# Camera survey drone: product brief

**Who and why**
- Inspection firms that survey roofs, masts and solar plants need a quadcopter-style drone that films in visible and thermal light together.
- It is a premium working tool. Reliability comes before price, but cost still matters at this volume.

**Volume and maker**
- 40 a year.
- A small drone maker with a general machine shop and electronics bench. Its suppliers cover sheet metal, castings, mouldings, composites, printing, coating and circuit boards.

**Payload**
- 0.8 kg in total, each camera on a 1/4-20 UNC tripod thread 5.5 mm deep.
- Camcorder with hand strap: 125 × 80 × 62 mm, own battery.
- Thermal camera: 72 × 44 × 52 mm, 12 V, 2.5 W.
- Tilt from 20° up to 90° down, at 150°/s or more.
- Horizon levelled through 30° each way, at 60°/s or more.
- With the craft level, no landing gear in a 60° field, from looking ahead to straight down.
- No more than a fifth of the rotor vibration may reach the cameras.

**Flight**
- Take-off mass under 7 kg, the limit of the permit class.
- Hover for 0.13 h (about 8 minutes) on a charge, at about 1,000 W.
- 22.2 V battery, to suit customers' chargers.
- Losing one motor, propeller or motor controller must not bring it down.
- Touchdown at 0.5 m/s without damage.

**Size and handling**
- At most 1,350 mm across the blade tips and 500 mm high.
- Battery changed in the field with one hand tool.
- Power can be cut by hand from outside, with all covers on.

**Environment**
- Outdoors in dry weather, with damp air and dust.

**Design reasoning**

## What the brief asks of the lift

I plan on 6.3 kg at take-off. Eight rotors then carry 6.3 × 9.81 / 8 = 7.7 N each in hover, at about 5,200 rpm. I reckon 1,000 W for 5.8 kg; power rises with mass to the power 1.5, so 6.3 kg takes about 1,130 W, or 141 W a motor. With no losses that would be 0.26 N m; with a fifth lost in the motor and its controller it is 0.21 N m, inside the motor's lasting 0.25 N m. Thrust rises with speed squared, so 7,500 rpm gives 7.7 × 2.08 = 16 N per rotor.

## Eight rotors on four arms

| Choice | Alternative | Why it loses |
|---|---|---|
| Two 343 mm propellers on each of four arms | Four propellers of equal total area, 485 mm | One dead motor leaves a corner with no lift |
| | Eight arms in a ring | 360 mm between rotors needs a 470 mm radius; the 1,283 mm span fits, but the front blades pass 8 mm from the centreline, in the picture when the cameras look up |
| Roll on an arched track | Roll shaft behind the cameras | The camcorder's rear swings at 63 mm radius about the tilt axis, so the shaft's frame must stand behind that |
| Fixed legs | Retracting legs | Two more drives, for a view that is already clear |
| Carbon plates and arm tubes, aluminium clamps | All aluminium | Cheaper and laser-cut, but 0.4 kg heavier: 6.7 kg would take about 1,240 W and 161 of the pack's 178 Wh, too little reserve |

The motors stand 435 mm from the centre, so neighbours are 615 mm apart and leave a 272 mm strip between the front blade discs. The lower rotor works in the upper one's wake, which costs power. I accept that for the second motor on each corner.

## Hub and arms

Two 272 mm round carbon plates, 1.52 mm thick, lie 27 mm apart with split clamps between them. Each arm is a 22.2 mm carbon tube with a 0.9 mm wall, clamped at radii of 72 and 128 mm. At full thrust the bending at the outer clamp's face is 32 N × 303.5 mm = 9.7 N m. On a section modulus of 309 mm³ that is 31 MPa.

A dowel at the inner clamp and another in the pod set the motors upright. The outer hub clamp's dowel stops short of the tube, so there is no hole where the tube bends most.

At the tip, two forked motor plates lie on the ears of a split clamp, with three posts between them. The printed housing is only a cover, with a shelf for the motor plugs.

Half the propeller studs and nuts are left-handed, so that propeller drag tightens every nut.

## Levelling two cameras without a roll shaft

Two arched plates run between eight small flanged bearings on a fixed carriage. The craft yaws, so there is no pan axis. Both axes use the same 2 N m, 270° servo.

| Axis | Gears | Servo travel used | Needed to hold | Available, lasting |
|---|---|---|---|---|
| Roll | 34 into 144 teeth, 4.24:1 | 60° × 4.24 = 254° | 1.2 kg, 50 mm off axis: 0.6 N m | 2.4 N m |
| Tilt | 18 to 34 teeth, 1.89:1 | 110° × 1.89 = 208° | 1.0 kg, 20 mm off axis: 0.2 N m | 1.1 N m |

The cameras slide in slots to balance the tray. The tray turns in its own bearings, so the tilt servo's spline carries no weight.

The gimbal hangs on four pairs of gel bushes of 4 N/mm each. With about 1.5 kg on 32 N/mm it rides near 23 Hz, against 87 Hz from the rotors in hover. A washer traps each pair on its post, so a torn bush drops nothing.

## Landing on sprung skids

Twin-plate legs splay 9° to 10 mm carbon rods, 461 mm apart. The rods are the springs: each reaches about 175 mm from its plates to the middle of a foot, and the four ends together give about 110 N/mm at 130 GPa. A 0.5 m/s touchdown brings ½ × 6.3 × 0.5² = 0.79 J, which with the weight takes about 4.4 mm and 480 N. The 24 mm feet hold the 14.5 mm sleeves 4.75 mm off the ground.

One leg's 240 N bends its stub at the outer hub clamp by 240 × 102 mm = 24 N m. With the stub's 1.6 mm wall that is 49 MPa.

## How 40 a year are made

No piece justifies a mould for thousands, so the shapes suit cutting from sheet, bar and tube.

| Pieces | Material | Process and what it asks |
|---|---|---|
| Hub, motor and leg plates; the gimbal's top, cheek, tray and camera plates | carbon laminate | Routed, edges sealed with epoxy; the clamps and posts on it are anodised against corrosion, and the four spacers under the battery tray, still bare aluminium in the model, must be too. The hub's pressed nuts are of the broaching kind, since clinch nuts need metal that flows |
| Gimbal side plates, deck | aluminium 6061-T6 | Laser-cut flat outlines; bearing seats reamed afterwards |
| Battery tray, servo bracket | aluminium 5052-H32 | Laser, then brake; 2 mm inside bends |
| Tube clamps, pod and leg clamps | aluminium 6061-T6 | One constant section milled, holes made in a jig |
| Arms | carbon tube | Wrapped from woven cloth, which bears the clamps' squeeze; sawn, cross-drilled in a jig |
| Leg stubs | aluminium 6061-T6 tube | Sawn, cross-drilled in a jig |
| Posts, spacers, bars | aluminium 6061-T6 | Bar stock, turned or faced, tapped |
| Arches | aluminium 6061-T6 | Routed and hard anodised, since both edges are tracks |
| Roll sector | acetal | Routed |
| Roll pinion; tilt pinion | aluminium 6061-T6; stainless steel 303 | Turned, broached, hobbed |
| Tilt gear, propeller adapters | aluminium 7075-T6 | Turned; gear hobbed |
| Canopy | ASA | Vacuum-formed on one tool, then notched |
| Motor housings, socket holder | PA12 | Powder-printed |
| Distribution board | FR4 | Etched, assembled, varnished |

Motors, propellers, speed controllers, servos, bearings, radios, battery and skid rods are bought.

## Power and wiring

The 8 Ah pack lies under the canopy's hump. Hover draws 1,130 / 22.2 = 51 A. The board feeds eight speed controllers through separate 30 A fuses, so one fault leaves seven running. There is no main fuse or cut-off, because opening it would drop the craft.

Phase wires run inside the arms to keyed plugs in the pods. Leads to the gimbal hang in loops that pull out as it moves. The main plug hangs in the open under the hub's tail.

## Building and servicing it

1. Fit the board and speed controllers to the lower plate, then clamp in each tube.
2. Draw the phase wires through and close each pod while the hub is open.
3. Fit the upper plate, then the legs.
4. Build the gimbal separately and hang it from the lower plate; add the cameras.
5. Fit the tray, deck, battery, canopy and propellers, and plug the battery last.

For a battery change, pull the plug, take out two canopy screws with a hex key, open two straps, lift the pack over the tray's lip and slide it forward. The distribution board lifts out through a hatch under the battery tray.

## Checked against the brief

| Target | Verdict |
|---|---|
| 0.8 kg payload, both cameras | Met: 0.49 + 0.31 = 0.80 kg, each held by 4.45 mm of its 5.5 mm thread |
| Under 7 kg | To be tested: about 5.9 kg of pieces and 0.4 kg of wiring make 6.3 kg; the first craft must be weighed |
| 0.13 h hover at about 1,000 W | Not yet met: at 6.3 kg it takes about 1,130 W and 147 of 178 Wh, which leaves 17% in the pack where a fifth should stay |
| 22.2 V battery | Met: 6 cells × 3.7 V |
| One motor, propeller or controller lost | Not met by the partner alone: it gives 16 N for 15.5 N needed, but may need up to 0.52 N m, and the motor gives 0.45 N m at its peak and 0.25 N m lasting, so that corner may sink even during a landing. With six rotors sharing the lift: to be tested |
| Tilt 20° up to 90° down, 150°/s | Met: 198°/s with a servo of about 370°/s |
| Roll 30° each way, 60°/s | Met: 88°/s with the same servo through 4.24:1 |
| Landing gear out of a 60° field | Met: the nearest foot stays about 44° off the lens axis, and the field ends at 30° |
| A fifth of rotor vibration | To be tested: under a tenth by the undamped formula |
| 0.5 m/s touchdown | To be tested: 4.4 of 4.75 mm used |
| 1,350 mm span, 500 mm height | Met: 1,213 and 441 mm |
| Battery change with one tool | Met, but the canopy comes off each time |
| Power cut from outside | Met: the plug hangs 18 mm below the canopy's rim and is pulled by hand. The rotors must be stopped by radio first, since the hand reaches in between the rear ones |
| Dry outdoor use, damp and dust | To be tested: board varnished, motors open |
| 40 a year; cost | Processes suit the volume; not costed, which must be done before release |

One further point is open: at 20° up, the front blades come within about 18° of the thermal camera's axis and can enter a wide picture. Either its lens must take in less than 36°, or the buyer has to say whether blades in view will do. Mass is the first thing to settle, since flight time and motor-out safety both hang on it. The carbon costs more and saves 0.4 kg, but to keep a fifth of the charge after 0.13 h the craft must come down to about 6.15 kg, so another 0.15 kg has to go before release. Hover then still takes about 1,090 W; 1,000 W needs 5.8 kg, so I must ask the buyer whether the higher figure is acceptable. The canopy's wall, the tube clamps and the leg stubs are the places to look, and how thin each can be has to be worked out from its loads. The model doesn't have these lighter pieces yet.

When a rotor is lost, the flight controller has to idle the one on the opposite arm that turns the same way as the partner, so that six share the lift: 6.3 × 9.81 / 6 = 10.3 N and up to 0.35 N m each. That is within the motor's 0.45 N m peak but still above the lasting torque, since even with a fifth lost it is 0.21 × 8 / 6 = 0.28 N m, so the controller must then land the craft at once. Neither setting is in the model yet, and a tethered test must show before release that it notices the loss and that the motors last until touchdown. If they don't, the craft needs motors that give up to 0.35 N m lasting.

design.py (build123d, millimetres) builds the pieces and their assembly, and ends with product, the parts list, where each made piece names the folder of its shop programs. Its other words: bodies: what moves as one, the first standing still; joins: how the copies of a body hold; joints: a tree, each at 0 in the pose drawn; couples: gears, screws, belts and cables; cables: drawn only; order: each copy with the way it comes from, and how far; show: about six seconds of the product at work; yearly: how many are made in a year; spec: the ratings, loads, sizes and flows of such a product; drives: what moves each axis; tools: tool points with their payload; balances: it walks, flies, swims or balances. Part 1 of 4:

FILE: design.py
"""Coaxial eight-rotor survey drone with a roll and tilt gimbal for a camcorder and a thermal camera."""
import functools
import math
from bisect import bisect
from itertools import accumulate

from build123d import *


# ---------------------------------------------------------------- stock and screws
THIN, SHEET, THICK = 1.52, 1.9, 3.04  # aluminium and carbon sheet
BAR = 7.938  # square bar
TUBE_D, TUBE_WALL, STUB_WALL = 22.225, 0.9, 1.6  # carbon arms, aluminium stubs
M3, M3_CLOSE, M3_CLEAR, M3_DEPTH = 3, 3.2, 3.4, 8
M25, M25_CLEAR, M25_SPOT = 2.5, 2.9, 4.8
PIN_D, PIN_SEAT, PIN_HOLE, PIN_PILOT = 4, 3.98, 4.1, 4.2  # ISO 2338 dowels: pressed into a clamp, free in its tube and in the hub plate
DOWEL_L, DOWEL_TIP, DOWEL_CLEAR, CROSS_PIN_L, CROSS_PIN_TIP = 6, -9.5, -11.3, 26, 10.75  # tips from the tube's axis: through one wall, short of it, through both
CLINCH_HOLE, WASHER_T = 4.2, 0.8
POST_END_D, POST_END_L, POST_TAPER, POST_THREAD = 6, 3.5, 3, 6  # waisted posts
NUT_H = 4
SUNK_HEAD, SUNK_BY = 6.72, 0.1  # ISO 10642 M3, and how far it lies under the face
EDGE = 0.3  # chamfer on turned ends and lead-in of seats
RUBBER_GRIP, RUBBER_LIP = 0.3, 0.6  # a side

LEAD_D, POWER_D, PHASE_D, SIGNAL_D, SERVO_LEAD_D, LINK_D = 6.5, 2.6, 2.3, 1.6, 2, 3  # cables; the battery's are 8 AWG in silicone
BEND = 3.3  # radius of a cable's bends, in diameters
SIGNAL_PLUG, SIGNAL_TONGUE = (4, 7, 5), (2.5, 5, 3)  # keyed plugs of the avionics

# ---------------------------------------------------------------- skeleton
ARM_Z, ARM_R = 336, 435
ARM_ANGLES = (45, 135, 225, 315)
ARM_NAMES = ("rear right", "rear left", "front left", "front right")
ROLL_Z, ROLL_POSE, ROLL_RANGE = 190, 5, 30
GIMBAL_Y, TILT_DROP, TILT_RANGE = -10, 26, (-20, 90)

# ---------------------------------------------------------------- hub
HUB_R, HUB_GAP = 136, 27
CLAMP_W, CLAMP_T, CLAMP_PITCH, CLAMP_SLIT, CLAMP_BORE = 36, 7, 29, 0.5, 22.25  # screws at 0.6 N m, which the thin tube bears
CLAMP_RADII, STUB_CLAMP_X = (72, 128), (80, 125)
ARM_ROOT, STUB_ROOT, STUB_END = 59, 69, 190
LOWER_Z, UPPER_Z = -HUB_GAP / 2 - THIN, HUB_GAP / 2 + THIN  # outer faces of the plates
BOARD_L, BOARD_W, BOARD_T, BOARD_CORNER, BOARD_LIFT, BOARD_HOLE = 110, 72, 1.6, 18, 3, 3.2
BOARD_HOLES = [(x, y) for x in (-37, 37) for y in (-26, 26)]
SHIELD_T = 0.5
BOARD_TOP = -HUB_GAP / 2 + SHIELD_T + BOARD_LIFT + BOARD_T
HATCH = [(72, 28), (48, 28), (38, 38), (30, 38), (30, 64)]  # a quarter of the opening that the board lifts out through
LEAD_SLOT_AT, LEAD_SLOT, GUARD_WALL, CLIP_DROP = (63, 1), (12, 32, 4), 1.2, 6
LEAD_NOTCH_AT, LEAD_NOTCH = (65.5, 131), (21, 60, 6)  # the battery's leads pass the rims of both plates here
SERVO_CLIP, CAMERA_CLIP_X = (-28, 40), 44
OUTLET_X, OUTLET_Y, OUTLET_L, OUTLET_H = (-22.5, -7.5, 7.5, 22.5), 24, 22, 5.2
OUTLET_PIN, OUTLET_PITCH, OUTLET_PIN_Y = 1.9, 5, OUTLET_Y + 1.5  # XT30
INLET_X, INLET_PIN, INLET_PITCH = -46, 5, 20  # soldered leads
MAIN_PLUG, MAIN_TONGUE, MAIN_COLLAR, MAIN_PITCH, MAIN_Y, MAIN_Z = (15, 31, 26), (11, 27, 11), 5, 15, 114.5, -38  # QS8-S, in the open under the hub's tail
HOLDER_WALL, HOLDER_PLAY, HOLDER_EAR, HOLDER_HOLES = 2, 0.2, 3, [(-24, 126), (24, 126)]
AUX_X, AUX_Y, AUX_L, AUX_W, AUX_H = 44.5, (-11, 0, 11), 12, 9.9, 6  # tilt servo, payload, roll servo
PAYLOAD_PLUG_L, PAYLOAD_PLUG_H = 9.6, 4.8  # JST PH 4 for the 12 V, which the servos' XH 3 plugs don't enter
LINK_AT, LINK_H = (38, 0), 8
ESC_L, ESC_W, ESC_H, ESC_Y, ESC_X = 45, 24, 9, 72, (13, 39)
ARM_WINDOW, STUB_WINDOW, SIDE_WINDOW_W, ESC_WINDOW = (42, 26, 9), (30, 24, 8), 40, (14, 33, 5)  # lightening: length, width, corner; the speed controllers' has its width first
FRONT_WINDOW_AT, FRONT_WINDOW = (64, -103), (12, 18, 5)
BATTERY_L, BATTERY_W, BATTERY_H = 165, 62, 48
TRAY_LIFT, TRAY_HOLES, PAD_T = 3, [(x, y) for x in (-36, 36) for y in (-52, 52)], 2
TRAY_L, TRAY_LIP, TRAY_BEND = BATTERY_L + 2 * PAD_T + 1, 7, 2  # between the lips, and their height over the floor
STRAP_W, STRAP_T, STRAP_Y = 20, 1.2, 68
BATTERY_Z = UPPER_Z + TRAY_LIFT + THIN + PAD_T
POST_D, DECK_POST_L = 5.5, 62
DECK_HOLES = [(x, y) for x in (-39, 39) for y in (-42, 42)]
DECK_TOP = UPPER_Z + DECK_POST_L + SHEET
CONTROLLER, CONTROLLER_Y = (40, 52, 12), -14
CONTROLLER_PAD_W, CONTROLLER_PAD = 9, 6  # four pads of soft foam, on which the controller rides at 35 Hz
LINK_Y, REAR_MOTORS_Y, FRONT_MOTORS_Y, COMPASS_Y = 0, -11, -22, -33  # the sockets in its sides
RECEIVER, RECEIVER_X, RECEIVER_Y = (28, 47, 13), -98, 12
ANTENNA_D, ANTENNA_H, ANTENNA_Y, ANTENNA_LOOP = 36, 12, 41, 32  # its lead lies in a slack loop, which leaves the controller free on its foam
VIDEO, VIDEO_X = (23, 57, 12), 102
COMPUTER, COMPUTER_Y, COMPUTER_PITCH = (65, 25, 14), 80, 8
COMPASS, COMPASS_DROP, COMPASS_OUT, COMPASS_CLIPS = (20, 22, 9), 197, 3, (50, 135)  # on the right leg, far from the battery's currents

# ---------------------------------------------------------------- canopy
CANOPY_Z, CANOPY_WALL, CANOPY_HOLE = -12, 1.35, 4.5
CANOPY_ROWS = [  # height, half width, front, rear, fullness, how hexagonal
    (0, 156, 152, 150, 1.8, 0.028), (14, 155, 150.5, 148.5, 1.8, 0.028), (25, 154, 149, 147, 1.8, 0.028),
    (30, 151.5, 147, 145, 1.8, 0.028), (33, 145, 145, 142, 1.85, 0.027), (37, 133, 142, 138, 2, 0.022),
    (44, 116, 137, 133, 2.35, 0.013), (57, 95, 127, 126, 2.85, 0), (75, 76, 114, 119, 3.05, 0),
    (90, 61, 97, 113, 3.05, 0), (102, 47, 79, 103, 3, 0), (111, 32, 54, 79, 2.7, 0),
    (115.5, 18, 26, 46, 2.3, 0), (117, 5, -2, 14, 2, 0)]
ARM_NOTCH, ARM_NOTCH_Z, STUB_NOTCH, STUB_NOTCH_Z = 28, 2, 25, -1.35  # the canopy rests on the stubs behind its two screws
CANOPY_SCREWS, CANOPY_SEAT, CANOPY_SEAT_D, CANOPY_WASHER_H = [(-117, -30), (117, -30)], 42, 14, 2.5
CANOPY_POST_D, CANOPY_POST_L = 7.938, CANOPY_Z + CANOPY_SEAT - CANOPY_WALL - UPPER_Z

# ---------------------------------------------------------------- arm tip
HOUSING_R, HOUSING_WALL, HOUSING_H, HOUSING_PLAY = 26.5, 2.2, 21, 0.2
WIRE_WAY, SHELF_W, SHELF_T, MOTOR_PLUG, MOTOR_PLUG_X = 16, 16, 1.6, (22, 11.4, 5.2), -11  # MR30
MOTOR_LOOP, MOTOR_LOOP_Z = 16.5, ((3.4, 2, 2.4, 5.8), (4.6, 6.8, 7.6, 7))  # a turn of slack in the outer leads and the middle one, so that a plate lifts clear of its plug
LUG_R, LUG_ANGLES, POD_POST_WAIST = 27.5, (0, 100, -100), 4
LUGS = [(LUG_R * math.cos(math.radians(a)), LUG_R * math.sin(math.radians(a))) for a in LUG_ANGLES]
SOCKET_END, SOCKET_FLOOR = 43, 26  # distances from the motor's axis
SOCKET_L, SOCKET_X = SOCKET_END - SOCKET_FLOOR, -(SOCKET_END + SOCKET_FLOOR) / 2
SOCKET_W, SOCKET_R, SOCKET_SLOT, FORK_GAP, EAR_Y, FORK_SCREW_X = 36, 13.5, 6, 19, 14, -2.5
SOCKET_SCREW_X, SOCKET_SPOT, SOCKET_SINK, POD_DOWEL_X = 3, 6, 3.3, -4.5  # from the clamp's middle; its screws are sunk under the plate's fork
ARM_L = ARM_R - SOCKET_FLOOR - ARM_ROOT
MOTOR_Z = HOUSING_H / 2 + SHEET
MOTOR_D, MOTOR_H, MOTOR_PCD = 42, 26.6, 25
MOTOR_LEAD_X, MOTOR_LEAD_HOLE = 16.5, 11  # the leads leave the base at its rim
BAND = (6, 18.6)
ADAPTER_D, ADAPTER_T, ADAPTER_PCD, ADAPTER_PILOT, PILOT_L, ADAPTER_FLOOR = 21, 4, 14, 8, 1.5, 1.3  # pilot and screws
ADAPTER_SPOT = 5.3  # counterbore for an ISO 4762 M2.5 head
STUD_D, STUD_L = 6, 18.5  # M6
PROP_D, PROP_PITCH, PROP_HUB_D, PROP_HUB_H = 343, 165, 20, 9
BLADE_ROWS = [  # radius, chord, thickness, twist at the root
    (5, 12, 7, 12), (12, 13, 6.5, 24), (22, 16.5, 5.2, 36), (36, 25, 4.2, 34), (55, 30, 3.6, None), (80, 28.5, 3, None),
    (110, 23.5, 2.4, None), (140, 17, 1.8, None), (158, 12.5, 1.4, None), (167, 9.5, 1.1, None), (PROP_D / 2, 5, 0.8, None)]
AEROFOIL = [(0.5, -0.1), (0.42, 0.24), (0.18, 0.5), (-0.15, 0.38), (-0.4, 0.08), (-0.5, -0.15), (-0.4, -0.24), (-0.15, -0.36), (0.18, -0.5), (0.42, -0.4)]
PROP_WASHER_D, PROP_WASHER_T = 19, 2.5
SPINNER_D, SPINNER_H, SPINNER_THREAD, TOMMY_D, TOMMY_Z = 15.5, 18.5, 10, 2.5, 14.5  # tightened to 2 N m by a bar in the cross hole
TOMMY_SPOT, TOMMY_FLAT = 3.175, 3.5  # spot face on which the cross hole's drill starts, and its distance from the axis
UPPER_POSE, LOWER_POSE = (0, 0, -1, -7), (4, 3, 3, 1)
UPPER_HAND = (-1, 1, -1, 1)  # 1 turns anticlockwise from above; all four pairs turn opposite ways

# ---------------------------------------------------------------- landing gear
LEG_X, LEG_Y, LEG_W, LEG_GAP, LEG_SPLAY, LEG_DROP, LEG_TOE = 179, 22, 30, 34, 9, 324, 7
LEG_RUNGS, RUNG_OFFSET, RUNG_WAIST = [81 + 77 * k for k in range(4)], 9.5, 4.6
SADDLE_L, SADDLE_H, SADDLE_SCREW_X, SADDLE_SCREW_Z = 20, 15, 6, 5.5
CAP_R, CAP_EAR, CAP_SCREW_Y = 13, 4, 14.2
SKID_D, SKID_L, SKID_HOLE = 10, 400, 10.2
BLOCK_T, BLOCK_WALL, BLOCK_EYE_D, BLOCK_BOSS, BLOCK_SCREW_L = 6.5, 1.8, 6.3, 11, 5
SLEEVE_D, SLEEVE_BORE, SLEEVE_L, COLLAR_D, COLLAR_L = 14.5, 9.5, 121, 16, 9
COLLAR_BORE, COLLAR_EDGE = 10.1, 0.5
FOOT_D, FOOT_L, FOOT_SOCKET = 24, 30, 17

# ---------------------------------------------------------------- gimbal, measured from the roll axis
ARCH_IN, ARCH_OUT, EAR_LOW, EAR_TOP = 88, 104, 33, 63
YOKE_HALF, YOKE_W = 90, 61
YOKE_BAR_X, YOKE_BAR_Z, YOKE_BAR_L, YOKE_BAR_SCREW = YOKE_HALF - BAR / 2, (38, 58), YOKE_W - 2 * SHEET, 14
SIDE_HOLE, SIDE_HOLE_Z, SIDE_WAIST, SIDE_TOE_R = 22, 22, 10, 11
LEAD_HOLE, LEAD_HOLE_AT = 9, (-19, 24)
ROLLER_D, ROLLER_W, ROLLER_FLANGE, ROLLER_PLAY, ROLLER_SHIM, ROLLER_HOLE = 10, 4, 1, 0.04, 1, 3.1  # the shims are picked in steps of 0.1 to set the side play
ROLLER_SLOT = 0.6  # the upper rollers are set down on the arches in slots
ROLLERS = [(s * r * math.sin(math.radians(a)), r * math.cos(math.radians(a)))
           for r, a in ((ARCH_IN - ROLLER_D / 2 - ROLLER_PLAY, 23), (ARCH_OUT + ROLLER_D / 2 + ROLLER_PLAY, 17)) for s in (-1, 1)]
CHEEK_Y = YOKE_BAR_L / 2 - ROLLER_PLAY - ROLLER_FLANGE - ROLLER_SHIM  # outer faces of the carriage
CARRIAGE_L, CARRIAGE_TOP, CARRIAGE_BAR_X, CARRIAGE_BAR_SCREW = 2 * (CHEEK_Y - SHEET), 111, 20, 9
DAMPERS = [(0, -59), (0, 58), (-66, -22), (66, -22)]
GIMBAL_WINDOWS = [(0, -8, 22, 72, 9), (-41, -20, 26, 12, 5), (41, -20, 26, 12, 5), (25, 17, 14, 20, 5)]  # x, y, width, length, corner
DAMPER_D, DAMPER_NECK, DAMPER_BORE, DAMPER_LIP, DAMPER_SQUEEZE = 13, 8.5, 5.5, 8, 0.8
DAMPER_PIN_L, DAMPER_THREAD = 2 * (DAMPER_LIP - DAMPER_SQUEEZE) + THICK, 7
DAMPER_POST_L = ARM_Z + LOWER_Z - ROLL_Z - CARRIAGE_TOP + DAMPER_LIP - DAMPER_SQUEEZE
SERVO_L, SERVO_W, SERVO_UP, SERVO_DOWN, SERVO_AX, SERVO_EAR, SERVO_EYELET = 40.4, 20, 10, 26.7, 10.1, 2.5, 1.2  # standard servo
SERVO_MID = SERVO_AX - SERVO_L / 2
SERVO_HOLES = [(SERVO_MID + x, y) for x in (-24.75, 24.75) for y in (-5, 5)]
SPLINE_D, SPLINE_ROOT, SPLINE_TEETH, SPLINE_Z, SPLINE_L = 5.9, 5.4, 25, 11.8, 3.6  # 25-tooth servo spline
PINION_L, PINION_HUB, SERVO_SPACER, SPLINE_THREAD = 7.5, 11, 8, 4.8
PINION_SEAT, RELIEF_D, RELIEF_W = 3.3, 6.2, 0.6  # like a horn, a pinion is screwed down on the spline's end, 0.5 clear of the case
PINION_LIFT = SPLINE_Z + SPLINE_L - PINION_SEAT
ROLL_MODULE, ROLL_TEETH, RING_TEETH, ROLL_FACE, BACKLASH = 1.25, 34, 144, 4, 0.12
PINION_ANGLE, SECTOR_FIRST, SECTOR_GAPS, SECTOR_R, SECTOR_LIFT = 32.5, -5, 31, 102, 4
SECTOR_HOLES = [(97 * math.sin(math.radians(a)), 97 * math.cos(math.radians(a))) for a in (0, 28)]
ROLL_CENTRES = ROLL_MODULE * (RING_TEETH - ROLL_TEETH) / 2
PINION_X, PINION_Z = ROLL_CENTRES * math.sin(math.radians(PINION_ANGLE)), ROLL_CENTRES * math.cos(math.radians(PINION_ANGLE))
SECTOR_Y = GIMBAL_Y + YOKE_W / 2 + SECTOR_LIFT
BRACKET_Y = SECTOR_Y + PINION_L + PINION_LIFT + SERVO_EYELET
BRACKET_X, BRACKET_LOW, BRACKET_FLANGE, BRACKET_BEND = (-4, 58), 43, 14, 2
BRACKET_HOLES, BRACKET_SLOT = [(14, BRACKET_Y - 9), (46, BRACKET_Y - 9)], 5  # the bracket slides in slots to set the roll gears' backlash
TILT_MODULE, TILT_PINION_TEETH, TILT_TEETH, TILT_FACE = 1, 18, 34, 5  # tooth counts
TILT_SERVO_Z = TILT_MODULE * (TILT_PINION_TEETH + TILT_TEETH) / 2 - TILT_DROP
TILT_SERVO_X = YOKE_HALF + THICK + SERVO_SPACER + SERVO_EAR
BEARING_D, BEARING_BORE, BEARING_W, BEARING_FLANGE = 10, 5, 4, 0.8  # MF105ZZ
BEARING_SEAT = 9.99  # N7; the bars' screws are tightened last, with the side plates closed on the tray's shoulders
TRUNNION_D, TRUNNION_PCD, TRUNNION_PILOT, SHOULDER_D, SHOULDER_L, JOURNAL_L = 25, 18, 6, 6.4, 0.6, 4.3
TRAY_HALF = YOKE_HALF - BEARING_FLANGE - SHOULDER_L - TILT_FACE
TRAY_BAR_L, TRAY_BAR_Y, DECK_DROP = 2 * (TRAY_HALF - SHEET), 21, 25  # DECK_DROP: camera plate under the tilt axis
TRAY_BAR_Z = -DECK_DROP - SHEET - BAR / 2
CAMERA_PLATE_X, CAMERA_PLATE_Y, CAMERA_PLATE_SCREWS = (-33, 61), (-85, 26), (-49, 71)
CAMCORDER_AT, THERMAL_AT, STOP_AT = (-17, -4), (44, -6), (12, -66)
CAMERA_SLOT = (-3, 15)  # each camera slides so far forward and back, to balance the tray
TRIPOD_D, TRIPOD_L = 6.35, 6.35  # 1/4-20 UNC
CAMCORDER_FRONT, CAMCORDER_LENS_Z, CAMCORDER_LENS_D = -70, 26.5, 52
THERMAL, THERMAL_FRONT, THERMAL_LENS_Z, THERMAL_SCREW_D, THERMAL_SCREW_H = (44, 48, 52), -26, 28, 3.8, 2
CAMCORDER_SOCKET, THERMAL_SOCKET, PLUG_L = (-26, 22, 33), (0, THERMAL_FRONT + THERMAL[1], THERMAL_LENS_Z), 12
CAMERA_PLUG, CAMERA_TONGUE = (5.5, 10, PLUG_L), (3, 7, 4)

BASE = (Align.CENTER, Align.CENTER, Align.MIN)
HANG = (Align.CENTER, Align.CENTER, Align.MAX)
UP, DOWN, RIGHT, LEFT, BACK, FRONT = (0, 0, 1), (0, 0, -1), (1, 0, 0), (-1, 0, 0), (0, 1, 0), (0, -1, 0)
SIDES, FLIP = (-1, 1), Rot(180, 0, 0)


def polar(radius, angle):
    return radius * math.cos(math.radians(angle)), radius * math.sin(math.radians(angle))


def facing(point, way, across=None):
    """A place whose z points along way."""
    return Location(Plane(origin=point, z_dir=way, x_dir=across))


def between(rows, along):
    """The row at a place between the given ones, on curves that never overshoot them."""
    last = len(rows) - 2
    k = max(0, min(int(along), last))
    t, row = along - k, []
    for column in zip(*rows):
        steps = [column[i + 1] - column[i] for i in (max(k - 1, 0), k, min(k + 1, last))]
        p, q = (2 * a * b / (a + b) if a * b > 0 else 0 for a, b in zip(steps, steps[1:]))
        row.append(column[k] + t * t * (3 - 2 * t) * steps[1] + t * (1 - t) ** 2 * p + t * t * (t - 1) * q)
    return row


def turned(*outline):
    """A solid of revolution about z from its (radius, height) corners."""
    with BuildPart() as piece:
        with BuildSketch(Plane.XZ):
            Polygon(*outline, align=None)
        revolve(axis=Axis.Z)
    return piece.part


def lead_in(bore):
    """The cone that a countersink takes from a bore's mouth at z = 0."""
    return turned((0, 0), (bore / 2 + EDGE, 0), (0, bore / 2 + EDGE))


def ring(outside, bore, length):
    with BuildPart() as piece:
        with BuildSketch():
            Circle(outside / 2)
            Circle(bore / 2, mode=Mode.SUBTRACT)
        extrude(amount=length)
    return piece.part


# ================================================================ standard parts
@functools.cache
def make_button_screw(d, length):
    head, high, key = {2.5: (4.7, 1.4, 1.5), 3: (5.7, 1.65, 2), 6.35: (11.1, 3.3, 4)}[d]
    with BuildPart() as screw:
        with BuildSketch(Plane.XZ):
            with BuildLine():
                Polyline((0.65 * key, high), (0, high), (0, -length), (d / 2 - EDGE, -length), (d / 2, EDGE - length), (d / 2, 0), (head / 2, 0), (head / 2, 0.25))
                RadiusArc((head / 2, 0.25), (0.65 * key, high), -0.6 * head)
            make_face()
        revolve(axis=Axis.Z)
        with BuildSketch(Plane.XY.offset(high)):
            RegularPolygon(key / 2, 6, major_radius=False)
        extrude(amount=-0.65 * high, mode=Mode.SUBTRACT)
    return screw.part


@functools.cache
def make_cap_screw(d, length):
    head, key = {2.5: (4.5, 2), 3: (5.5, 2.5)}[d]
    with BuildPart() as screw:
        add(turned((0, -length), (d / 2 - EDGE, -length), (d / 2, EDGE - length), (d / 2, 0), (head / 2, 0), (head / 2, d - 0.25), (head / 2 - 0.25, d), (0, d)))
        with BuildSketch(Plane.XY.offset(d)):
            RegularPolygon(key / 2, 6, major_radius=False)
        extrude(amount=-d / 2, mode=Mode.SUBTRACT)
    return screw.part


def make_sunk_screw(length):
    with BuildPart() as screw:
        add(turned((0, -length), (M3 / 2 - EDGE, -length), (M3 / 2, EDGE - length), (M3 / 2, (M3 - SUNK_HEAD) / 2), (SUNK_HEAD / 2, 0), (0, 0)))
        with BuildSketch():
            RegularPolygon(1, 6, major_radius=False)
        extrude(amount=-1.1, mode=Mode.SUBTRACT)
    return screw.part


def make_set_screw(length):
    with BuildPart() as screw:
        add(turned((0, 0), (M3 / 2, 0), (M3 / 2, EDGE - length), (M3 / 2 - EDGE, -length), (0, -length)))
        with BuildSketch():
            RegularPolygon(0.75, 6, major_radius=False)
        extrude(amount=-1.2, mode=Mode.SUBTRACT)
    return screw.part


@functools.cache
def make_lock_nut():
    with BuildPart() as nut:
        with BuildSketch():
            RegularPolygon(2.75, 6, major_radius=False)
        extrude(amount=2.4)
        Cylinder(2.5, NUT_H, align=BASE)
        Hole(M3 / 2)
    return nut.part


def make_clinch_nut():
    return turned((M3 / 2, -0.9), (CLINCH_HOLE / 2, -0.9), (CLINCH_HOLE / 2, 0), (3.15, 0), (3.15, 1.5), (M3 / 2, 1.5))


def make_dowel(length):
    with BuildPart() as dowel:
        Cylinder(PIN_D / 2, length, align=BASE)
        chamfer(dowel.edges().filter_by(GeomType.CIRCLE), 0.4)
    return dowel.part


def make_tube_bush():
    """Edge guard in a tube's mouth."""
    bore = TUBE_D / 2 - TUBE_WALL + RUBBER_GRIP
    return turned((8.5, 1.5), (10.5, 1.5), (TUBE_D / 2, 1), (TUBE_D / 2, 0), (bore, 0), (bore, -5), (9.6, -6), (9, -6), (8.5, 0))


def make_tube_plug():
    bore = TUBE_D / 2 - STUB_WALL + RUBBER_GRIP
    return turned((0, 2), (10, 2), (TUBE_D / 2, 1), (TUBE_D / 2, 0), (bore, 0), (bore, -7), (bore - 1, -8), (bore - 2, -8), (bore - 2, 0), (0, 0))


def make_lead_grommet(hole, panel):
    r, bore = hole / 2, hole / 2 - GUARD_WALL
    return turned((bore, 1), (r + 1, 1), (r + 1, 0), (r, 0), (r, -panel), (r + RUBBER_LIP, -panel), (r, -panel - 1), (bore, -panel - 1))


def make_edge_guard(at, opening):
    """Rubber channel on the edge of an opening in a hub plate, where leads pass."""
    grown = lambda by: (opening[0] + 2 * by, opening[1] + 2 * by, opening[2] + by)
    with BuildPart() as guard:
        for z, high, lip in ((-THIN / 2 - 1, 1, RUBBER_LIP), (-THIN / 2, THIN, 0), (THIN / 2, 1, RUBBER_LIP)):
            with BuildSketch(Plane.XY.offset(z)):
                with Locations(at):
                    RectangleRounded(*grown(lip))
                    RectangleRounded(*grown(-GUARD_WALL), mode=Mode.SUBTRACT)
                Circle(HUB_R - 1, mode=Mode.INTERSECT)
            extrude(amount=high)
    return guard.part


def make_lead_clip(d):
    """Adhesive clip that grips a lead along x."""
    with BuildPart() as clip:
        Box(8, 12, 1.5, align=BASE)
        with BuildSketch(Plane.YZ):
            Rectangle(d + 2.4, CLIP_DROP + d / 2 + 1, align=(Align.CENTER, Align.MIN))
            with Locations((0, CLIP_DROP)):
                Circle(d / 2, mode=Mode.SUBTRACT)
                Rectangle(0.6 * d, CLIP_DROP, align=(Align.CENTER, Align.MIN), mode=Mode.SUBTRACT)
        extrude(amount=3, both=True)
    return clip.part


def make_foot():
    r, bore = FOOT_D / 2, SKID_D / 2 - RUBBER_GRIP
    with BuildPart() as foot:
        add(turned((bore, 0), (r - 2.5, 0), (r - 2.5, 2), (r, 4), (r, 16), (r - 3, 17), (r - 3, 19), (r - 1.5, 20), (r - 1.5, FOOT_L), (0, FOOT_L), (0, FOOT_SOCKET), (bore, FOOT_SOCKET)))
        fillet(foot.edges().filter_by(GeomType.CIRCLE).sort_by(Axis.Z)[-1], 3)
    return foot.part


def make_flanged_outer_ring(bore, flange_d, flange):
    """Outer ring with its shields; the flange is at z = 0."""
    r, inner = ROLLER_D / 2, bore / 2 + 0.03
    return turned((r - 0.8, 0), (flange_d / 2, 0), (flange_d / 2, flange), (r, flange), (r, ROLLER_W - 0.15), (r - 0.15, ROLLER_W), (r - 0.8, ROLLER_W),
                  (r - 0.8, ROLLER_W - EDGE), (inner, ROLLER_W - EDGE), (inner, EDGE), (r - 0.8, EDGE))


def make_damper():
    """One of the two shoulder bushes of an isolator."""
    r, neck, bore = DAMPER_D / 2, DAMPER_NECK / 2, DAMPER_BORE / 2
    return turned((bore, 0.1 - THICK / 2), (neck, 0.1 - THICK / 2), (neck, 0), (r, 0), (r, DAMPER_LIP - 1.5), (r - 1.5, DAMPER_LIP), (bore, DAMPER_LIP))


# ================================================================ hub
CLAMP_PLACES = [Rot(0, 0, a) * Pos(r, 0) * Rot(0, 0, 90) for a in ARM_ANGLES for r in CLAMP_RADII] + [Pos(s * x, LEG_Y) * Rot(0, 0, 90) for s in SIDES for x in STUB_CLAMP_X]
STUB_ROOT_CLAMPS = (8, 10)  # each tube has an inner clamp, where it is pinned, and an outer one, where it is bent most and has no hole
CLAMP_HOLES = [tuple((place * Pos(s * CLAMP_PITCH / 2, 0)).position)[:2] for place in CLAMP_PLACES for s in SIDES]
TIE_X, TIE_Y = (0, ESC_X[1] + ESC_W / 2 + 1), ESC_Y + ESC_L / 2


def hub_plate(holes, windows, hatch=()):
    """A round plate with the clamps' holes; holes are (diameter, places), windows (x, y, width, length, corner radius, angle)."""
    lightening = [(*polar(sum(CLAMP_RADII) / 2, a), *ARM_WINDOW, a) for a in ARM_ANGLES] + [(s * sum(STUB_CLAMP_X) / 2, LEG_Y, *STUB_WINDOW, 0) for s in SIDES]
    lightening += [(s * FRONT_WINDOW_AT[0], FRONT_WINDOW_AT[1], *FRONT_WINDOW, 0) for s in SIDES]
    notches = [(s * LEAD_NOTCH_AT[0], LEAD_NOTCH_AT[1], *LEAD_NOTCH, 0) for s in SIDES]
    with BuildPart() as plate:
        with BuildSketch():
            Circle(HUB_R)
            for d, places in [(M3_CLEAR, CLAMP_HOLES), *holes]:
                with Locations(*places):
                    Circle(d / 2, mode=Mode.SUBTRACT)
            for x, y, w, h, r, angle in windows + lightening + notches:
                with Locations((x, y)):
                    RectangleRounded(w, h, r, rotation=angle, mode=Mode.SUBTRACT)
            if hatch:
                with BuildSketch(mode=Mode.SUBTRACT) as opening:
                    half = hatch + [(-x, y) for x, y in reversed(hatch)]
                    Polygon(*half, *[(-x, -y) for x, y in half], align=None)
                    fillet(opening.vertices(), 4)
        extrude(amount=THIN)
    return plate.part


def side_windows(length):
    return [(*polar(83 + length / 2, a), length, SIDE_WINDOW_W, 12, a) for a in (-17, 197)]


def make_lower_plate():
    tie_slots = [(x, s * TIE_Y, 4, 5, 1, 0) for x in (-TIE_X[1], TIE_X[0], TIE_X[1]) for s in SIDES]
    holes = [(M3_CLEAR, BOARD_HOLES + DAMPERS), (PIN_PILOT, [place.position for place in CLAMP_PLACES]), (CLINCH_HOLE, HOLDER_HOLES)]
    vents = [(s * x, -TIE_Y, *ESC_WINDOW, 0) for s in SIDES for x in ESC_X]
    return hub_plate(holes, side_windows(44) + tie_slots + vents + [(0, 0, 58, 64, 10, 0), (*LEAD_SLOT_AT, *LEAD_SLOT, 0)])


def make_upper_plate():
    vents = [(s * 26, t * 103, 40, 38, 10, 0) for s in SIDES for t in SIDES]
    return hub_plate([(M3_CLEAR, DECK_HOLES + CANOPY_SCREWS), (CLINCH_HOLE, TRAY_HOLES)], side_windows(28) + vents, HATCH)


def half_clamp(width, low, high):
    with BuildSketch() as section:
        with Locations((0, low)):
            Rectangle(width, high - low, align=(Align.CENTER, Align.MIN))
        Circle(CLAMP_BORE / 2, mode=Mode.SUBTRACT)
    return section.sketch


def clamp_section():
    return half_clamp(CLAMP_W, CLAMP_SLIT / 2, HUB_GAP / 2)


def make_tube_clamp():
    """The lower half, which its dowel places on the hub plate."""
    with BuildPart() as clamp:
        extrude(Plane.XZ * clamp_section(), amount=CLAMP_T / 2, both=True)
        with GridLocations(CLAMP_PITCH, 0, 2, 1):
            Hole(M3_CLEAR / 2)
        Hole(PIN_SEAT / 2)
    return clamp.part


def make_clamp_cap():
    """The upper half: its threads take the clamp's screws from below and the upper plate's from above."""
    with BuildPart() as cap:
        extrude(Plane.XZ * clamp_section(), amount=CLAMP_T / 2, both=True)
        with GridLocations(CLAMP_PITCH, 0, 2, 1):
            Hole(M3 / 2)
    return cap.part


ARM_PIN_AT = (CLAMP_RADII[0] - ARM_ROOT, ARM_R + SOCKET_X + POD_DOWEL_X - ARM_ROOT)
STUB_PIN_AT = (STUB_CLAMP_X[0] - STUB_ROOT, LEG_X - STUB_ROOT)


def pinned_tube(wall, length, places, depth):
    """A tube with its pins' holes drilled in line, from +x."""
    with BuildPart() as tube:
        add(ring(TUBE_D, TUBE_D - 2 * wall, length))
        with Locations(*[facing((TUBE_D / 2, 0, z), RIGHT) for z in places]):
            Cylinder(PIN_HOLE / 2, depth, align=HANG, mode=Mode.SUBTRACT)
    return tube.part


def make_arm_tube():
    return pinned_tube(TUBE_WALL, ARM_L, ARM_PIN_AT, TUBE_D / 2)


def make_leg_stub():
    return pinned_tube(STUB_WALL, STUB_END - STUB_ROOT, STUB_PIN_AT, TUBE_D)


def waisted(length, waist):
    """Outline of a post with a collar at each end."""
    r = POST_END_D / 2
    end = [(r - EDGE, 0), (r, EDGE), (r, POST_END_L), (waist / 2, POST_END_L + POST_TAPER)]
    return end + [(x, length - z) for x, z in reversed(end)]


def waisted_post(length, waist, thread):
    with BuildPart() as post:
        add(turned((0, 0), *waisted(length, waist), (0, length)))
        with Locations(Pos(0, 0, length) * FLIP, Pos()):
            Cylinder(thread / 2, POST_THREAD, align=BASE, mode=Mode.SUBTRACT)
            add(lead_in(thread), mode=Mode.SUBTRACT)
    return post.part


def tapped_post(d, length):
    """A round post with M3 in both ends, or right through if it is short."""
    with BuildPart() as post:
        Cylinder(d / 2, length, align=BASE)
        chamfer(post.edges().filter_by(GeomType.CIRCLE), EDGE)
        with Locations(Pos(0, 0, length), FLIP):
            Hole(M3 / 2, M3_DEPTH)
    return post.part


def make_deck_post():
    return tapped_post(POST_D, DECK_POST_L)


def make_canopy_post():
    return tapped_post(CANOPY_POST_D, CANOPY_POST_L)


def tray_floor(length):
    ear_x, ear_y = TRAY_HOLES[-1]
    with BuildSketch() as floor:
        Rectangle(BATTERY_W, length)
        with GridLocations(0, 2 * ear_y, 1, 2):
            SlotCenterToCenter(2 * ear_x, 9)
        fillet([v for v in floor.vertices() if abs(v.X) < BATTERY_W / 2 + 1 and abs(v.Y) < length / 2 - 1], 3)
        with GridLocations(0, 46, 1, 3):
            RectangleRounded(34, 36, 8, mode=Mode.SUBTRACT)
        with Locations(*TRAY_HOLES):
            Circle(M3_CLEAR / 2, mode=Mode.SUBTRACT)
    return floor.sketch


def make_battery_tray():
    """A lip at each end places the battery and keeps it from sliding."""
    inside, tangent = TRAY_L / 2, TRAY_L / 2 - TRAY_BEND
    with BuildPart() as tray:
        extrude(tray_floor(2 * tangent), amount=THIN)
        with BuildSketch(Plane.YZ) as lip:
            Polygon((tangent - 1, 0), (inside + THIN, 0), (inside + THIN, THIN + TRAY_LIP), (inside, THIN + TRAY_LIP), (inside, THIN), (tangent - 1, THIN), align=None)
            fillet(lip.vertices().sort_by_distance((inside + THIN, 0, 0))[0], TRAY_BEND + THIN)
            fillet(lip.vertices().sort_by_distance((inside, THIN, 0))[0], TRAY_BEND)
            mirror(about=Plane.YZ)
        extrude(amount=BATTERY_W / 2, both=True)
    return tray.part


def make_battery_pad():
    with BuildPart() as pad:
        with BuildSketch():
            RectangleRounded(BATTERY_W - 2, BATTERY_L - 5, 5)
        extrude(amount=PAD_T)
    return pad.part


def make_lip_pad():
    """Keeps the battery's soft end off the tray's lip."""
    with BuildPart() as pad:
        with BuildSketch():
            RectangleRounded(BATTERY_W - 2, TRAY_LIP - TRAY_BEND, 1, align=(Align.CENTER, Align.MAX))
        extrude(amount=PAD_T)
    return pad.part


def make_deck():
    """Deck for the flight controller and the antenna, whose ground plane it is; it rings at over 200 Hz, above the beat of the blades in hover."""
    with BuildPart() as deck:
        with BuildSketch() as outline:
            half = [(44, -48), (44, -36), (30, -28), (30, 28), (44, 36), (44, 48), (24, 48), (12, 61)]
            Polygon(*half, *[(-x, y) for x, y in reversed(half)], align=None)
            fillet(outline.vertices(), 4)
            with Locations(*DECK_HOLES):
                Circle(M3_CLEAR / 2, mode=Mode.SUBTRACT)
        extrude(amount=SHEET)
    return deck.part


def make_controller_pad():
    with BuildPart() as pad:
        with BuildSketch():
            RectangleRounded(CONTROLLER_PAD_W, CONTROLLER_PAD_W, 1)
        extrude(amount=CONTROLLER_PAD)
    return pad.part


def make_socket_holder():
    """Hangs the battery's socket under the lower plate, with room for a hand round the plug."""
    (high, wide, length), drop = MAIN_PLUG, LOWER_Z - MAIN_Z
    high, wide = high + 2 * HOLDER_PLAY, wide + 2 * HOLDER_PLAY
    with BuildPart() as holder:
        with BuildSketch(Plane.YZ) as section:
            with Locations((MAIN_Y, 0)):
                Rectangle(wide + 2 * HOLDER_WALL, drop + high / 2 + HOLDER_WALL, align=(Align.CENTER, Align.MAX))
            fillet(section.vertices().group_by(Axis.Y)[0], 3 + HOLDER_WALL)
            with Locations((MAIN_Y, -drop)):
                RectangleRounded(wide, high, 3, mode=Mode.SUBTRACT)
            with Locations((MAIN_Y, -HOLDER_EAR)):
                RectangleRounded(wide, drop - high / 2 - HOLDER_WALL - HOLDER_EAR, 3, align=(Align.CENTER, Align.MAX), mode=Mode.SUBTRACT)
        extrude(amount=length / 2, both=True)
        with BuildSketch():
            with Locations((0, HOLDER_HOLES[1][1])):
                SlotCenterToCenter(2 * HOLDER_HOLES[1][0], 11)
            with Locations(*HOLDER_HOLES):
                Circle(M3_CLEAR / 2, mode=Mode.SUBTRACT)
        extrude(amount=-HOLDER_EAR)
    return holder.part


def board_outline():
    with BuildSketch() as outline:
        Rectangle(BOARD_L, BOARD_W)
        chamfer(outline.vertices(), BOARD_CORNER)
        with Locations(*BOARD_HOLES):
            Circle(BOARD_HOLE / 2, mode=Mode.SUBTRACT)
    return outline.sketch


def make_board_shield():
    """Insulates the board's underside from the lower plate, and closes the window there."""
    with BuildPart() as shield:
        extrude(board_outline(), amount=SHIELD_T)
    return shield.part


def make_distribution_board():
    with BuildPart() as board:
        with BuildSketch():
            add(board_outline())
            with Locations((INLET_X, 0)), GridLocations(0, INLET_PITCH, 1, 2):
                Circle(INLET_PIN / 2, mode=Mode.SUBTRACT)
            with Locations(*[(x, t * OUTLET_PIN_Y) for t in SIDES for x in OUTLET_X]), GridLocations(OUTLET_PITCH, 0, 2, 1):
                Circle(OUTLET_PIN / 2, mode=Mode.SUBTRACT)
        extrude(amount=BOARD_T)
    return board.part


# ================================================================ bought electrics
def cased(length, width, high, corner):
    with BuildPart() as case:
        with BuildSketch():
            RectangleRounded(length, width, corner)
        extrude(amount=high)
        chamfer(case.edges().group_by(Axis.Z)[-1], corner / 3)
    return case.part


def make_speed_controller():
    with BuildPart() as esc:
        add(cased(ESC_W, ESC_L, ESC_H, 1.5))
        with Locations((0, 0, ESC_H)):
            with GridLocations(3, 0, 7, 1):
                Box(1.5, ESC_L - 12, 2, align=HANG, mode=Mode.SUBTRACT)
    return esc.part


def make_cable_tie():
    inside, high = ESC_X[1] - ESC_X[0] + ESC_W, ESC_H + THIN
    with BuildPart() as tie:
        with BuildSketch(Plane.XZ):
            RectangleRounded(inside + 1.8, high + 1.8, 1.2)
            Rectangle(inside, high, mode=Mode.SUBTRACT)
        extrude(amount=1.25, both=True)
        with Locations((15, 0, -high / 2)):
            Box(5, 4.7, 3.6, align=HANG)
    return tie.part


def make_battery():
    with BuildPart() as battery:
        Box(BATTERY_W, BATTERY_L, BATTERY_H, align=BASE)
        fillet(battery.edges(), 3)
    return battery.part


def make_battery_strap():
    high = BATTERY_H + PAD_T + THIN
    with BuildPart() as strap:
        with BuildSketch(Plane.XZ):
            RectangleRounded(BATTERY_W + 2 * STRAP_T, high + 2 * STRAP_T, 2)
            Rectangle(BATTERY_W, high, mode=Mode.SUBTRACT)
        extrude(amount=STRAP_W / 2, both=True)
    return strap.part


def make_battery_socket():
    """Its collar bears on the holder when the plug is pulled."""
    high, wide, length = MAIN_PLUG
    with BuildPart() as socket:
        add(cased(*MAIN_PLUG, 3))
        with BuildSketch():
            RectangleRounded(high + 3, wide + 3, 4)
        extrude(amount=-MAIN_COLLAR)
        with Locations((0, 0, length)):
            Box(*MAIN_TONGUE[:2], MAIN_TONGUE[2] + 0.5, align=HANG, mode=Mode.SUBTRACT)
    return socket.part


def keyed_plug(size, tongue, corner):
    with BuildPart() as plug:
        add(cased(*size, corner))
        Box(tongue[0] + 0.04, tongue[1] + 0.04, tongue[2], align=HANG)
    return plug.part


def sockets(*places):
    """Places are (x, y, way out), each as high as a lead in its clip."""
    return [facing((x, y, CLIP_DROP), way, UP) for x, y, way in places]


CONTROLLER_SOCKETS = sockets(*[(s * CONTROLLER[0] / 2, y - CONTROLLER_Y, (s, 0, 0)) for s in SIDES for y in (LINK_Y, REAR_MOTORS_Y, FRONT_MOTORS_Y)],
                             (CONTROLLER[0] / 2, COMPASS_Y - CONTROLLER_Y, RIGHT), (0, CONTROLLER[1] / 2, BACK))
COMPUTER_SOCKETS = sockets((-COMPUTER[0] / 2, 0, LEFT), *[(COMPUTER[0] / 2, n * COMPUTER_PITCH, RIGHT) for n in (-1, 0, 1)])
VIDEO_SOCKETS = sockets((0, -VIDEO[1] / 2, FRONT))


def socketed(size, corner, places):
    with BuildPart() as case:
        add(cased(*size, corner))
        with Locations(*places):
            Box(*SIGNAL_TONGUE[:2], SIGNAL_TONGUE[2] + 0.3, align=HANG, mode=Mode.SUBTRACT)
    return case.part


def make_flight_controller():
    with BuildPart() as controller:
        add(socketed(CONTROLLER, 4, CONTROLLER_SOCKETS))
        with BuildSketch(Plane.XY.offset(CONTROLLER[2])):
            RectangleRounded(CONTROLLER[0] - 12, CONTROLLER[1] - 20, 2)
        extrude(amount=-0.5, mode=Mode.SUBTRACT)
    return controller.part


def make_antenna():
    with BuildPart() as antenna:
        Cylinder(ANTENNA_D / 2, ANTENNA_H, align=BASE)
        fillet(antenna.edges().sort_by(Axis.Z)[-1], 5)
    return antenna.part


def make_video_transmitter():
    with BuildPart() as transmitter:
        add(socketed(VIDEO, 2, VIDEO_SOCKETS))
        with Locations((0, -VIDEO[1] / 4, VIDEO[2])):
            Cylinder(3.5, 34, align=BASE)
    return transmitter.part


# ================================================================ canopy
def canopy_point(along, turn):
    """A point of the outer skin: along counts the rows, turn goes round in radians."""
    high, half, front, rear, full, hexagon = between(CANOPY_ROWS, along)
    c, s = math.cos(turn), math.sin(turn)
    norm = lambda u, v: ((u * u + 0.02) ** (full / 2) + (v * v + 0.02) ** (full / 2)) ** (1 / full)
    swell = (1 + hexagon * math.cos(6 * turn)) * norm(1, 0) / norm(c, s)
    return Vector(half * c * swell, (rear - front) / 2 + (rear + front) / 2 * s * swell, high)


@functools.cache
def canopy_rib(turn, count=40):
    """Points at even steps from the rim to the crown, each with the way in through the wall."""
    fine = [k / 20 for k in range(20 * len(CANOPY_ROWS) - 19)]
    skin = [canopy_point(along, turn) for along in fine]
    run, rib = [0, *accumulate((b - a).length for a, b in zip(skin, skin[1:]))], []
    for reach in (run[-1] * k / count for k in range(count)):
        k = bisect(run, reach) - 1
        along = fine[k] + (reach - run[k]) / (run[k + 1] - run[k]) / 20
        inward = (canopy_point(along + 0.1, turn) - canopy_point(along - 0.1, turn)).cross(canopy_point(along, turn + 0.02) - canopy_point(along, turn - 0.02)).normalized()
        rib.append((canopy_point(along, turn), inward if reach else Vector(inward.X, inward.Y, -0.5)))
    return rib + [(skin[-1], Vector(DOWN))]


def canopy_body(wall, count=36):
    """All that lies more than wall under the skin, with the two screw seats."""
    ribs = [canopy_rib(math.pi / 2 + 2 * math.pi * k / count) for k in range(count)]
    rings = [Wire([Edge.make_spline([point + inward * wall for point, inward in level], periodic=True, parameters=list(range(count + 1)))]) for level in zip(*ribs)]
    with BuildPart() as body:
        add(Solid.make_loft(rings))
        with Locations(*[(x, y, CANOPY_SEAT - wall) for x, y in CANOPY_SCREWS]):
            Cone(CANOPY_SEAT_D / 2 - wall / 2 + 8, CANOPY_SEAT_D / 2 - wall / 2 - 0.1, 8, align=HANG)
            Cone(CANOPY_SEAT_D / 2 + wall / 2, CANOPY_SEAT_D / 2 + wall / 2 + 7, 12, align=BASE, mode=Mode.SUBTRACT)
    return body.part


CANOPY_NOTCHES = [(a, 0, ARM_NOTCH, ARM_NOTCH_Z) for a in ARM_ANGLES] + [(0, LEG_Y, STUB_NOTCH, STUB_NOTCH_Z), (180, -LEG_Y, STUB_NOTCH, STUB_NOTCH_Z)]  # angle, offset, width, centre over the tubes


def make_canopy():
    with BuildPart() as canopy:
        add(canopy_body(0))
        add(canopy_body(CANOPY_WALL), mode=Mode.SUBTRACT)
        for angle, offset, width, high in CANOPY_NOTCHES:
            with BuildSketch(Plane(origin=(*polar(120, angle), 0), x_dir=(*polar(1, angle + 90), 0), z_dir=(*polar(1, angle), 0))):
                with Locations((offset, 0)):
                    SlotCenterToCenter(2 * (high - CANOPY_Z), width, rotation=90)
            extrude(amount=50, mode=Mode.SUBTRACT)
        with Locations(*[(x, y, CANOPY_SEAT + 1) for x, y in CANOPY_SCREWS]):
            Hole(CANOPY_HOLE / 2, 5)
    return canopy.part


CANOPY_WASHER = [(M3_CLEAR / 2, 0), (6.25, 0), (6.25, 0.8), (3.5, CANOPY_WASHER_H), (M3_CLEAR / 2, CANOPY_WASHER_H)]


def make_canopy_washer():
    return turned(*CANOPY_WASHER)


# ================================================================ arm tip
def tip_outline(radius, reach):
    """The round tip, running out in a neck toward the arm."""
    with BuildSketch() as outline:
        Circle(radius)
        x, y = polar(radius, 115)
        Polygon((x, y), (-reach, SOCKET_W / 2), (-reach, -SOCKET_W / 2), (x, -y), align=None)
        with Locations((-reach, 0)):
            Rectangle(10, SOCKET_W, align=(Align.MAX, Align.CENTER), mode=Mode.SUBTRACT)
    return outline.sketch


def make_motor_housing():
    """Cover between the motor plates, keyed by their posts; its shelf carries the motors' plugs."""
    reach = SOCKET_FLOOR - HOUSING_PLAY
    with BuildPart() as housing:
        with BuildSketch():
            add(tip_outline(HOUSING_R, reach))
            offset(amount=-HOUSING_WALL, mode=Mode.SUBTRACT)
            with Locations(*LUGS):
                Circle(POST_END_D / 2 + HOUSING_WALL)
            add(tip_outline(HOUSING_R, reach), mode=Mode.INTERSECT)
        extrude(amount=HOUSING_H / 2, both=True)
        with BuildSketch():
            Circle(HOUSING_R - HOUSING_WALL / 2)
            with Locations((MOTOR_PLUG_X, 0)):
                Rectangle(SHELF_W, 2 * HOUSING_R, mode=Mode.INTERSECT)
        extrude(amount=SHELF_T / 2, both=True)
        with Locations(*LUGS):
            Hole(POST_END_D / 2 + HOUSING_PLAY)
        with Locations(facing((-reach, 0, 0), LEFT)):
            Hole(WIRE_WAY / 2, 2 * HOUSING_WALL)
    return housing.part


def make_pod_post():
    return waisted_post(HOUSING_H, POD_POST_WAIST, M25)

def crowned_section(radius, width, ear, slit):
    """Half of a clamp: a round crown between two flat ears."""
    with BuildSketch() as section:
        Circle(radius)
        Rectangle(width, 2 * ear)
        fillet([v for v in section.vertices() if 0 < abs(v.X) < radius - 0.1], 3)
        add(half_clamp(2 * width, slit / 2, width), mode=Mode.INTERSECT)
    return section.sketch


def pod_section():
    return crowned_section(SOCKET_R, SOCKET_W, HOUSING_H / 2, SOCKET_SLOT)


POD_CLAMP_HOLES, FORK_HOLES = ([(x, s * EAR_Y) for s in SIDES] for x in (SOCKET_SCREW_X, FORK_SCREW_X))


def make_pod_cap():
    with BuildPart() as cap:
        extrude(Plane.YZ * pod_section(), amount=SOCKET_L / 2, both=True)
        with Locations(*[(x, y, HOUSING_H / 2) for x, y in POD_CLAMP_HOLES]):
            CounterBoreHole(M3_CLEAR / 2, SOCKET_SPOT / 2, SOCKET_SINK)
        with Locations(*FORK_HOLES):
            Hole(M3 / 2)
    return cap.part


def make_pod_saddle():
    """The lower half of the pod's clamp; its dowel sets the motors upright and keeps the pod on the arm."""
    with BuildPart() as saddle:
        extrude(Plane.YZ * pod_section(), amount=SOCKET_L / 2, both=True)
        with Locations(*POD_CLAMP_HOLES, *FORK_HOLES):
            Hole(M3 / 2)
        with Locations((POD_DOWEL_X, 0)):
            Hole(PIN_SEAT / 2)
    return saddle.part


MOTOR_HOLES = [polar(MOTOR_PCD / 2, a) for a in (45, 135, 225, 315)]
ADAPTER_HOLES = [polar(ADAPTER_PCD / 2, a) for a in (90, 210, 330)]


def make_motor_plate():
    """Its forked tail lies on the ears of the pod's clamp."""
    with BuildPart() as plate:
        with BuildSketch():
            add(tip_outline(HOUSING_R + EDGE, SOCKET_FLOOR))
            with Locations((SOCKET_X, 0)):
                Rectangle(SOCKET_L, SOCKET_W)
                RectangleRounded(SOCKET_L + 2, FORK_GAP, 0.8, mode=Mode.SUBTRACT)
                with Locations(*FORK_HOLES):
                    Circle(M3_CLEAR / 2, mode=Mode.SUBTRACT)
            for angle in LUG_ANGLES:
                with Locations(polar(LUG_R - 2, angle)):
                    SlotCenterToCenter(4, 7.4, rotation=angle)
            Circle(5, mode=Mode.SUBTRACT)  # room for the motor's circlip
            with Locations(*LUGS):
                Circle(M25_CLEAR / 2, mode=Mode.SUBTRACT)
            with Locations(*MOTOR_HOLES):
                Circle(M3_CLEAR / 2, mode=Mode.SUBTRACT)
            with Locations((MOTOR_LEAD_X, 0)):
                Circle(MOTOR_LEAD_HOLE / 2, mode=Mode.SUBTRACT)
        extrude(amount=SHEET)
    return plate.part


def make_motor_base():
    """Base with the bearing tube and the 25 mm circle of M3 holes."""
    with BuildPart() as base:
        add(turned((5.5, 0), (17, 0), (18, 1), (18, 4.8), (7, 4.8), (7, 20.8), (5.5, 20.8), (5.5, 15.8), (4.5, 15.8), (4.5, 5), (5.5, 5)))
        with Locations(*MOTOR_HOLES):
            Hole(M3 / 2)
        with Locations(*[(*polar(13, a), 0) for a in (90, 180, 270)]):
            Cylinder(3, 10, mode=Mode.SUBTRACT)
        with Locations((MOTOR_LEAD_X, 0)):
            Cylinder(MOTOR_LEAD_HOLE / 2 + 1.2, 10, mode=Mode.SUBTRACT)
    return base.part


def make_motor_stator():
    with BuildPart() as stator:
        add(turned((7, 7), (9, 7), (10, 5.6), (15, 5.6), (16, 7), (17.5, 7), (17.5, 19), (16, 19), (15, 20.4), (10, 20.4), (9, 19), (7, 19)))
        with PolarLocations(14.5, 12):
            Box(8, 1.2, 60, mode=Mode.SUBTRACT)
    return stator.part


def make_motor_bell():
    r = MOTOR_D / 2
    with BuildPart() as bell:
        add(turned((18.6, 2.6), (r - 1, 2.6), (r, 4), (r, BAND[0]), (r - 1.2, BAND[0]), (r - 1.2, BAND[1]), (r, BAND[1]), (r, 20.2), (r - 0.8, 21), (r - 2, 21.4),
                   (ADAPTER_D / 2, MOTOR_H), (ADAPTER_PILOT / 2, MOTOR_H), (ADAPTER_PILOT / 2, MOTOR_H - 2), (0, MOTOR_H - 2), (0, -1.6), (2.5, -1.6), (2.5, -0.9), (3.8, -0.9), (3.8, -0.05),
                   (2.48, -0.05), (2.48, 20.85), (3.6, 20.85), (3.6, 21.6), (9.8, 21.6), (9.8, 24.4), (17.8, 20), (17.8, BAND[0]), (18.6, BAND[0])))
        with BuildSketch(Plane.XY.offset(19.6)):
            with BuildSketch(mode=Mode.PRIVATE) as window:
                Polygon(polar(11.5, -21), polar(19.4, -25), polar(19.4, 0), polar(19.4, 25), polar(11.5, 21), align=None)
                fillet(window.vertices(), 1.2)
            with PolarLocations(0, 6):
                add(window.sketch)
        extrude(amount=8, mode=Mode.SUBTRACT)
        with Locations(*[(x, y, MOTOR_H) for x, y in ADAPTER_HOLES]):
            Cylinder(M25 / 2, 5, align=HANG, mode=Mode.SUBTRACT)
    return bell.part


def pilot(bore):
    """Outline of a spigot under a flange, a slip fit in its bore."""
    r = bore / 2 - 0.02
    return [(0, -PILOT_L), (r - EDGE, -PILOT_L), (r, EDGE - PILOT_L), (r, 0)]


ADAPTER = pilot(ADAPTER_PILOT) + [(ADAPTER_D / 2, 0), (ADAPTER_D / 2, ADAPTER_T - EDGE), (ADAPTER_D / 2 - EDGE, ADAPTER_T), (STUD_D / 2, ADAPTER_T),
                                  (STUD_D / 2, ADAPTER_T + STUD_L - 0.7), (STUD_D / 2 - 0.7, ADAPTER_T + STUD_L), (0, ADAPTER_T + STUD_L)]


def make_prop_adapter():
    with BuildPart() as adapter:
        add(turned(*ADAPTER))
        with Locations(*[(x, y, ADAPTER_T) for x, y in ADAPTER_HOLES]):
            CounterBoreHole(M25_CLEAR / 2, ADAPTER_SPOT / 2, ADAPTER_T - ADAPTER_FLOOR)
    return adapter.part


PROP_WASHER = [(3.1, 0), (PROP_WASHER_D / 2, 0), (PROP_WASHER_D / 2, 1.2), (SPINNER_D / 2, PROP_WASHER_T), (3.1, PROP_WASHER_T)]


def make_prop_washer():
    return turned(*PROP_WASHER)


SPINNER_FLANK = [(SPINNER_D / 2, 1.2), (6.8, 2.6), (3.6, 16), (0, SPINNER_H)]  # lip, flank and nose
SPINNER_RADII = (42, 3.85)


def make_spinner_nut():
    with BuildPart() as nut:
        with BuildSketch(Plane.XZ):
            with BuildLine():
                Polyline(SPINNER_FLANK[3], (0, SPINNER_THREAD), (STUD_D / 2, SPINNER_THREAD), (STUD_D / 2, 0), (SPINNER_D / 2, 0), *SPINNER_FLANK[:2])
                RadiusArc(*SPINNER_FLANK[1:3], -SPINNER_RADII[0])
                RadiusArc(*SPINNER_FLANK[2:], -SPINNER_RADII[1])
            make_face()
        revolve(axis=Axis.Z)
        add(lead_in(STUD_D), mode=Mode.SUBTRACT)
        with Locations(facing((TOMMY_FLAT, 0, TOMMY_Z), RIGHT)):
            Cylinder(TOMMY_SPOT / 2, SPINNER_D / 2, align=BASE, mode=Mode.SUBTRACT)
            Hole(TOMMY_D / 2)
    return nut.part


def make_propeller(hand):
    """Two blades with the cambered face up; hand 1 turns anticlockwise from above."""
    with BuildPart() as propeller:
        for radius, chord, thick, twist in BLADE_ROWS:
            c, s = polar(1, twist or math.degrees(math.atan(PROP_PITCH / (2 * math.pi * radius))))
            points = [(hand * (u * chord * c - v * thick * s), u * chord * s + v * thick * c) for u, v in AEROFOIL]
            with BuildSketch(Plane.YZ.offset(radius)):
                with BuildLine():
                    for side in (points[:6], points[5:] + points[:1]):
                        add(Edge.make_spline(side, parameters=list(range(6))))
                make_face()
        blade = loft()
        add(blade.rotate(Axis.Z, 180))
        Cylinder(PROP_HUB_D / 2, PROP_HUB_H)
        Hole(STUD_D / 2 + 0.03)
    return propeller.part


# ================================================================ landing gear
def splay(drop):
    return drop * math.tan(math.radians(LEG_SPLAY))


RUNGS = [(splay(drop) - RUNG_OFFSET, -drop) for drop in LEG_RUNGS]
SADDLE_HOLES = [(s * SADDLE_SCREW_X, -SADDLE_SCREW_Z) for s in SIDES]


def make_leg_plate():
    half, low = LEG_W / 2, LEG_DROP + LEG_TOE
    with BuildPart() as plate:
        with BuildSketch() as outline:
            Polygon((half, 0), (-half, 0), (splay(low) - half, -low), (splay(low) + half, -low), align=None)
            fillet(outline.vertices().group_by(Axis.Y)[0], 9)
            fillet(outline.vertices().group_by(Axis.Y)[-1], 1)
            with Locations(*RUNGS):
                Circle(M3_CLEAR / 2, mode=Mode.SUBTRACT)
            with Locations(*SADDLE_HOLES):
                Circle(M3_CLOSE / 2, mode=Mode.SUBTRACT)
            with Locations(*[(x + 2 * RUNG_OFFSET, y) for x, y in RUNGS]):
                Circle(1.1, mode=Mode.SUBTRACT)
            with Locations((splay(LEG_DROP), -LEG_DROP)):
                Circle(SKID_HOLE / 2, mode=Mode.SUBTRACT)
        extrude(amount=SHEET)
    return plate.part


def make_leg_spacer():
    return waisted_post(LEG_GAP, RUNG_WAIST, M3)


def saddle_section():
    return half_clamp(LEG_GAP, -CLAMP_SLIT / 2 - SADDLE_H, -CLAMP_SLIT / 2)
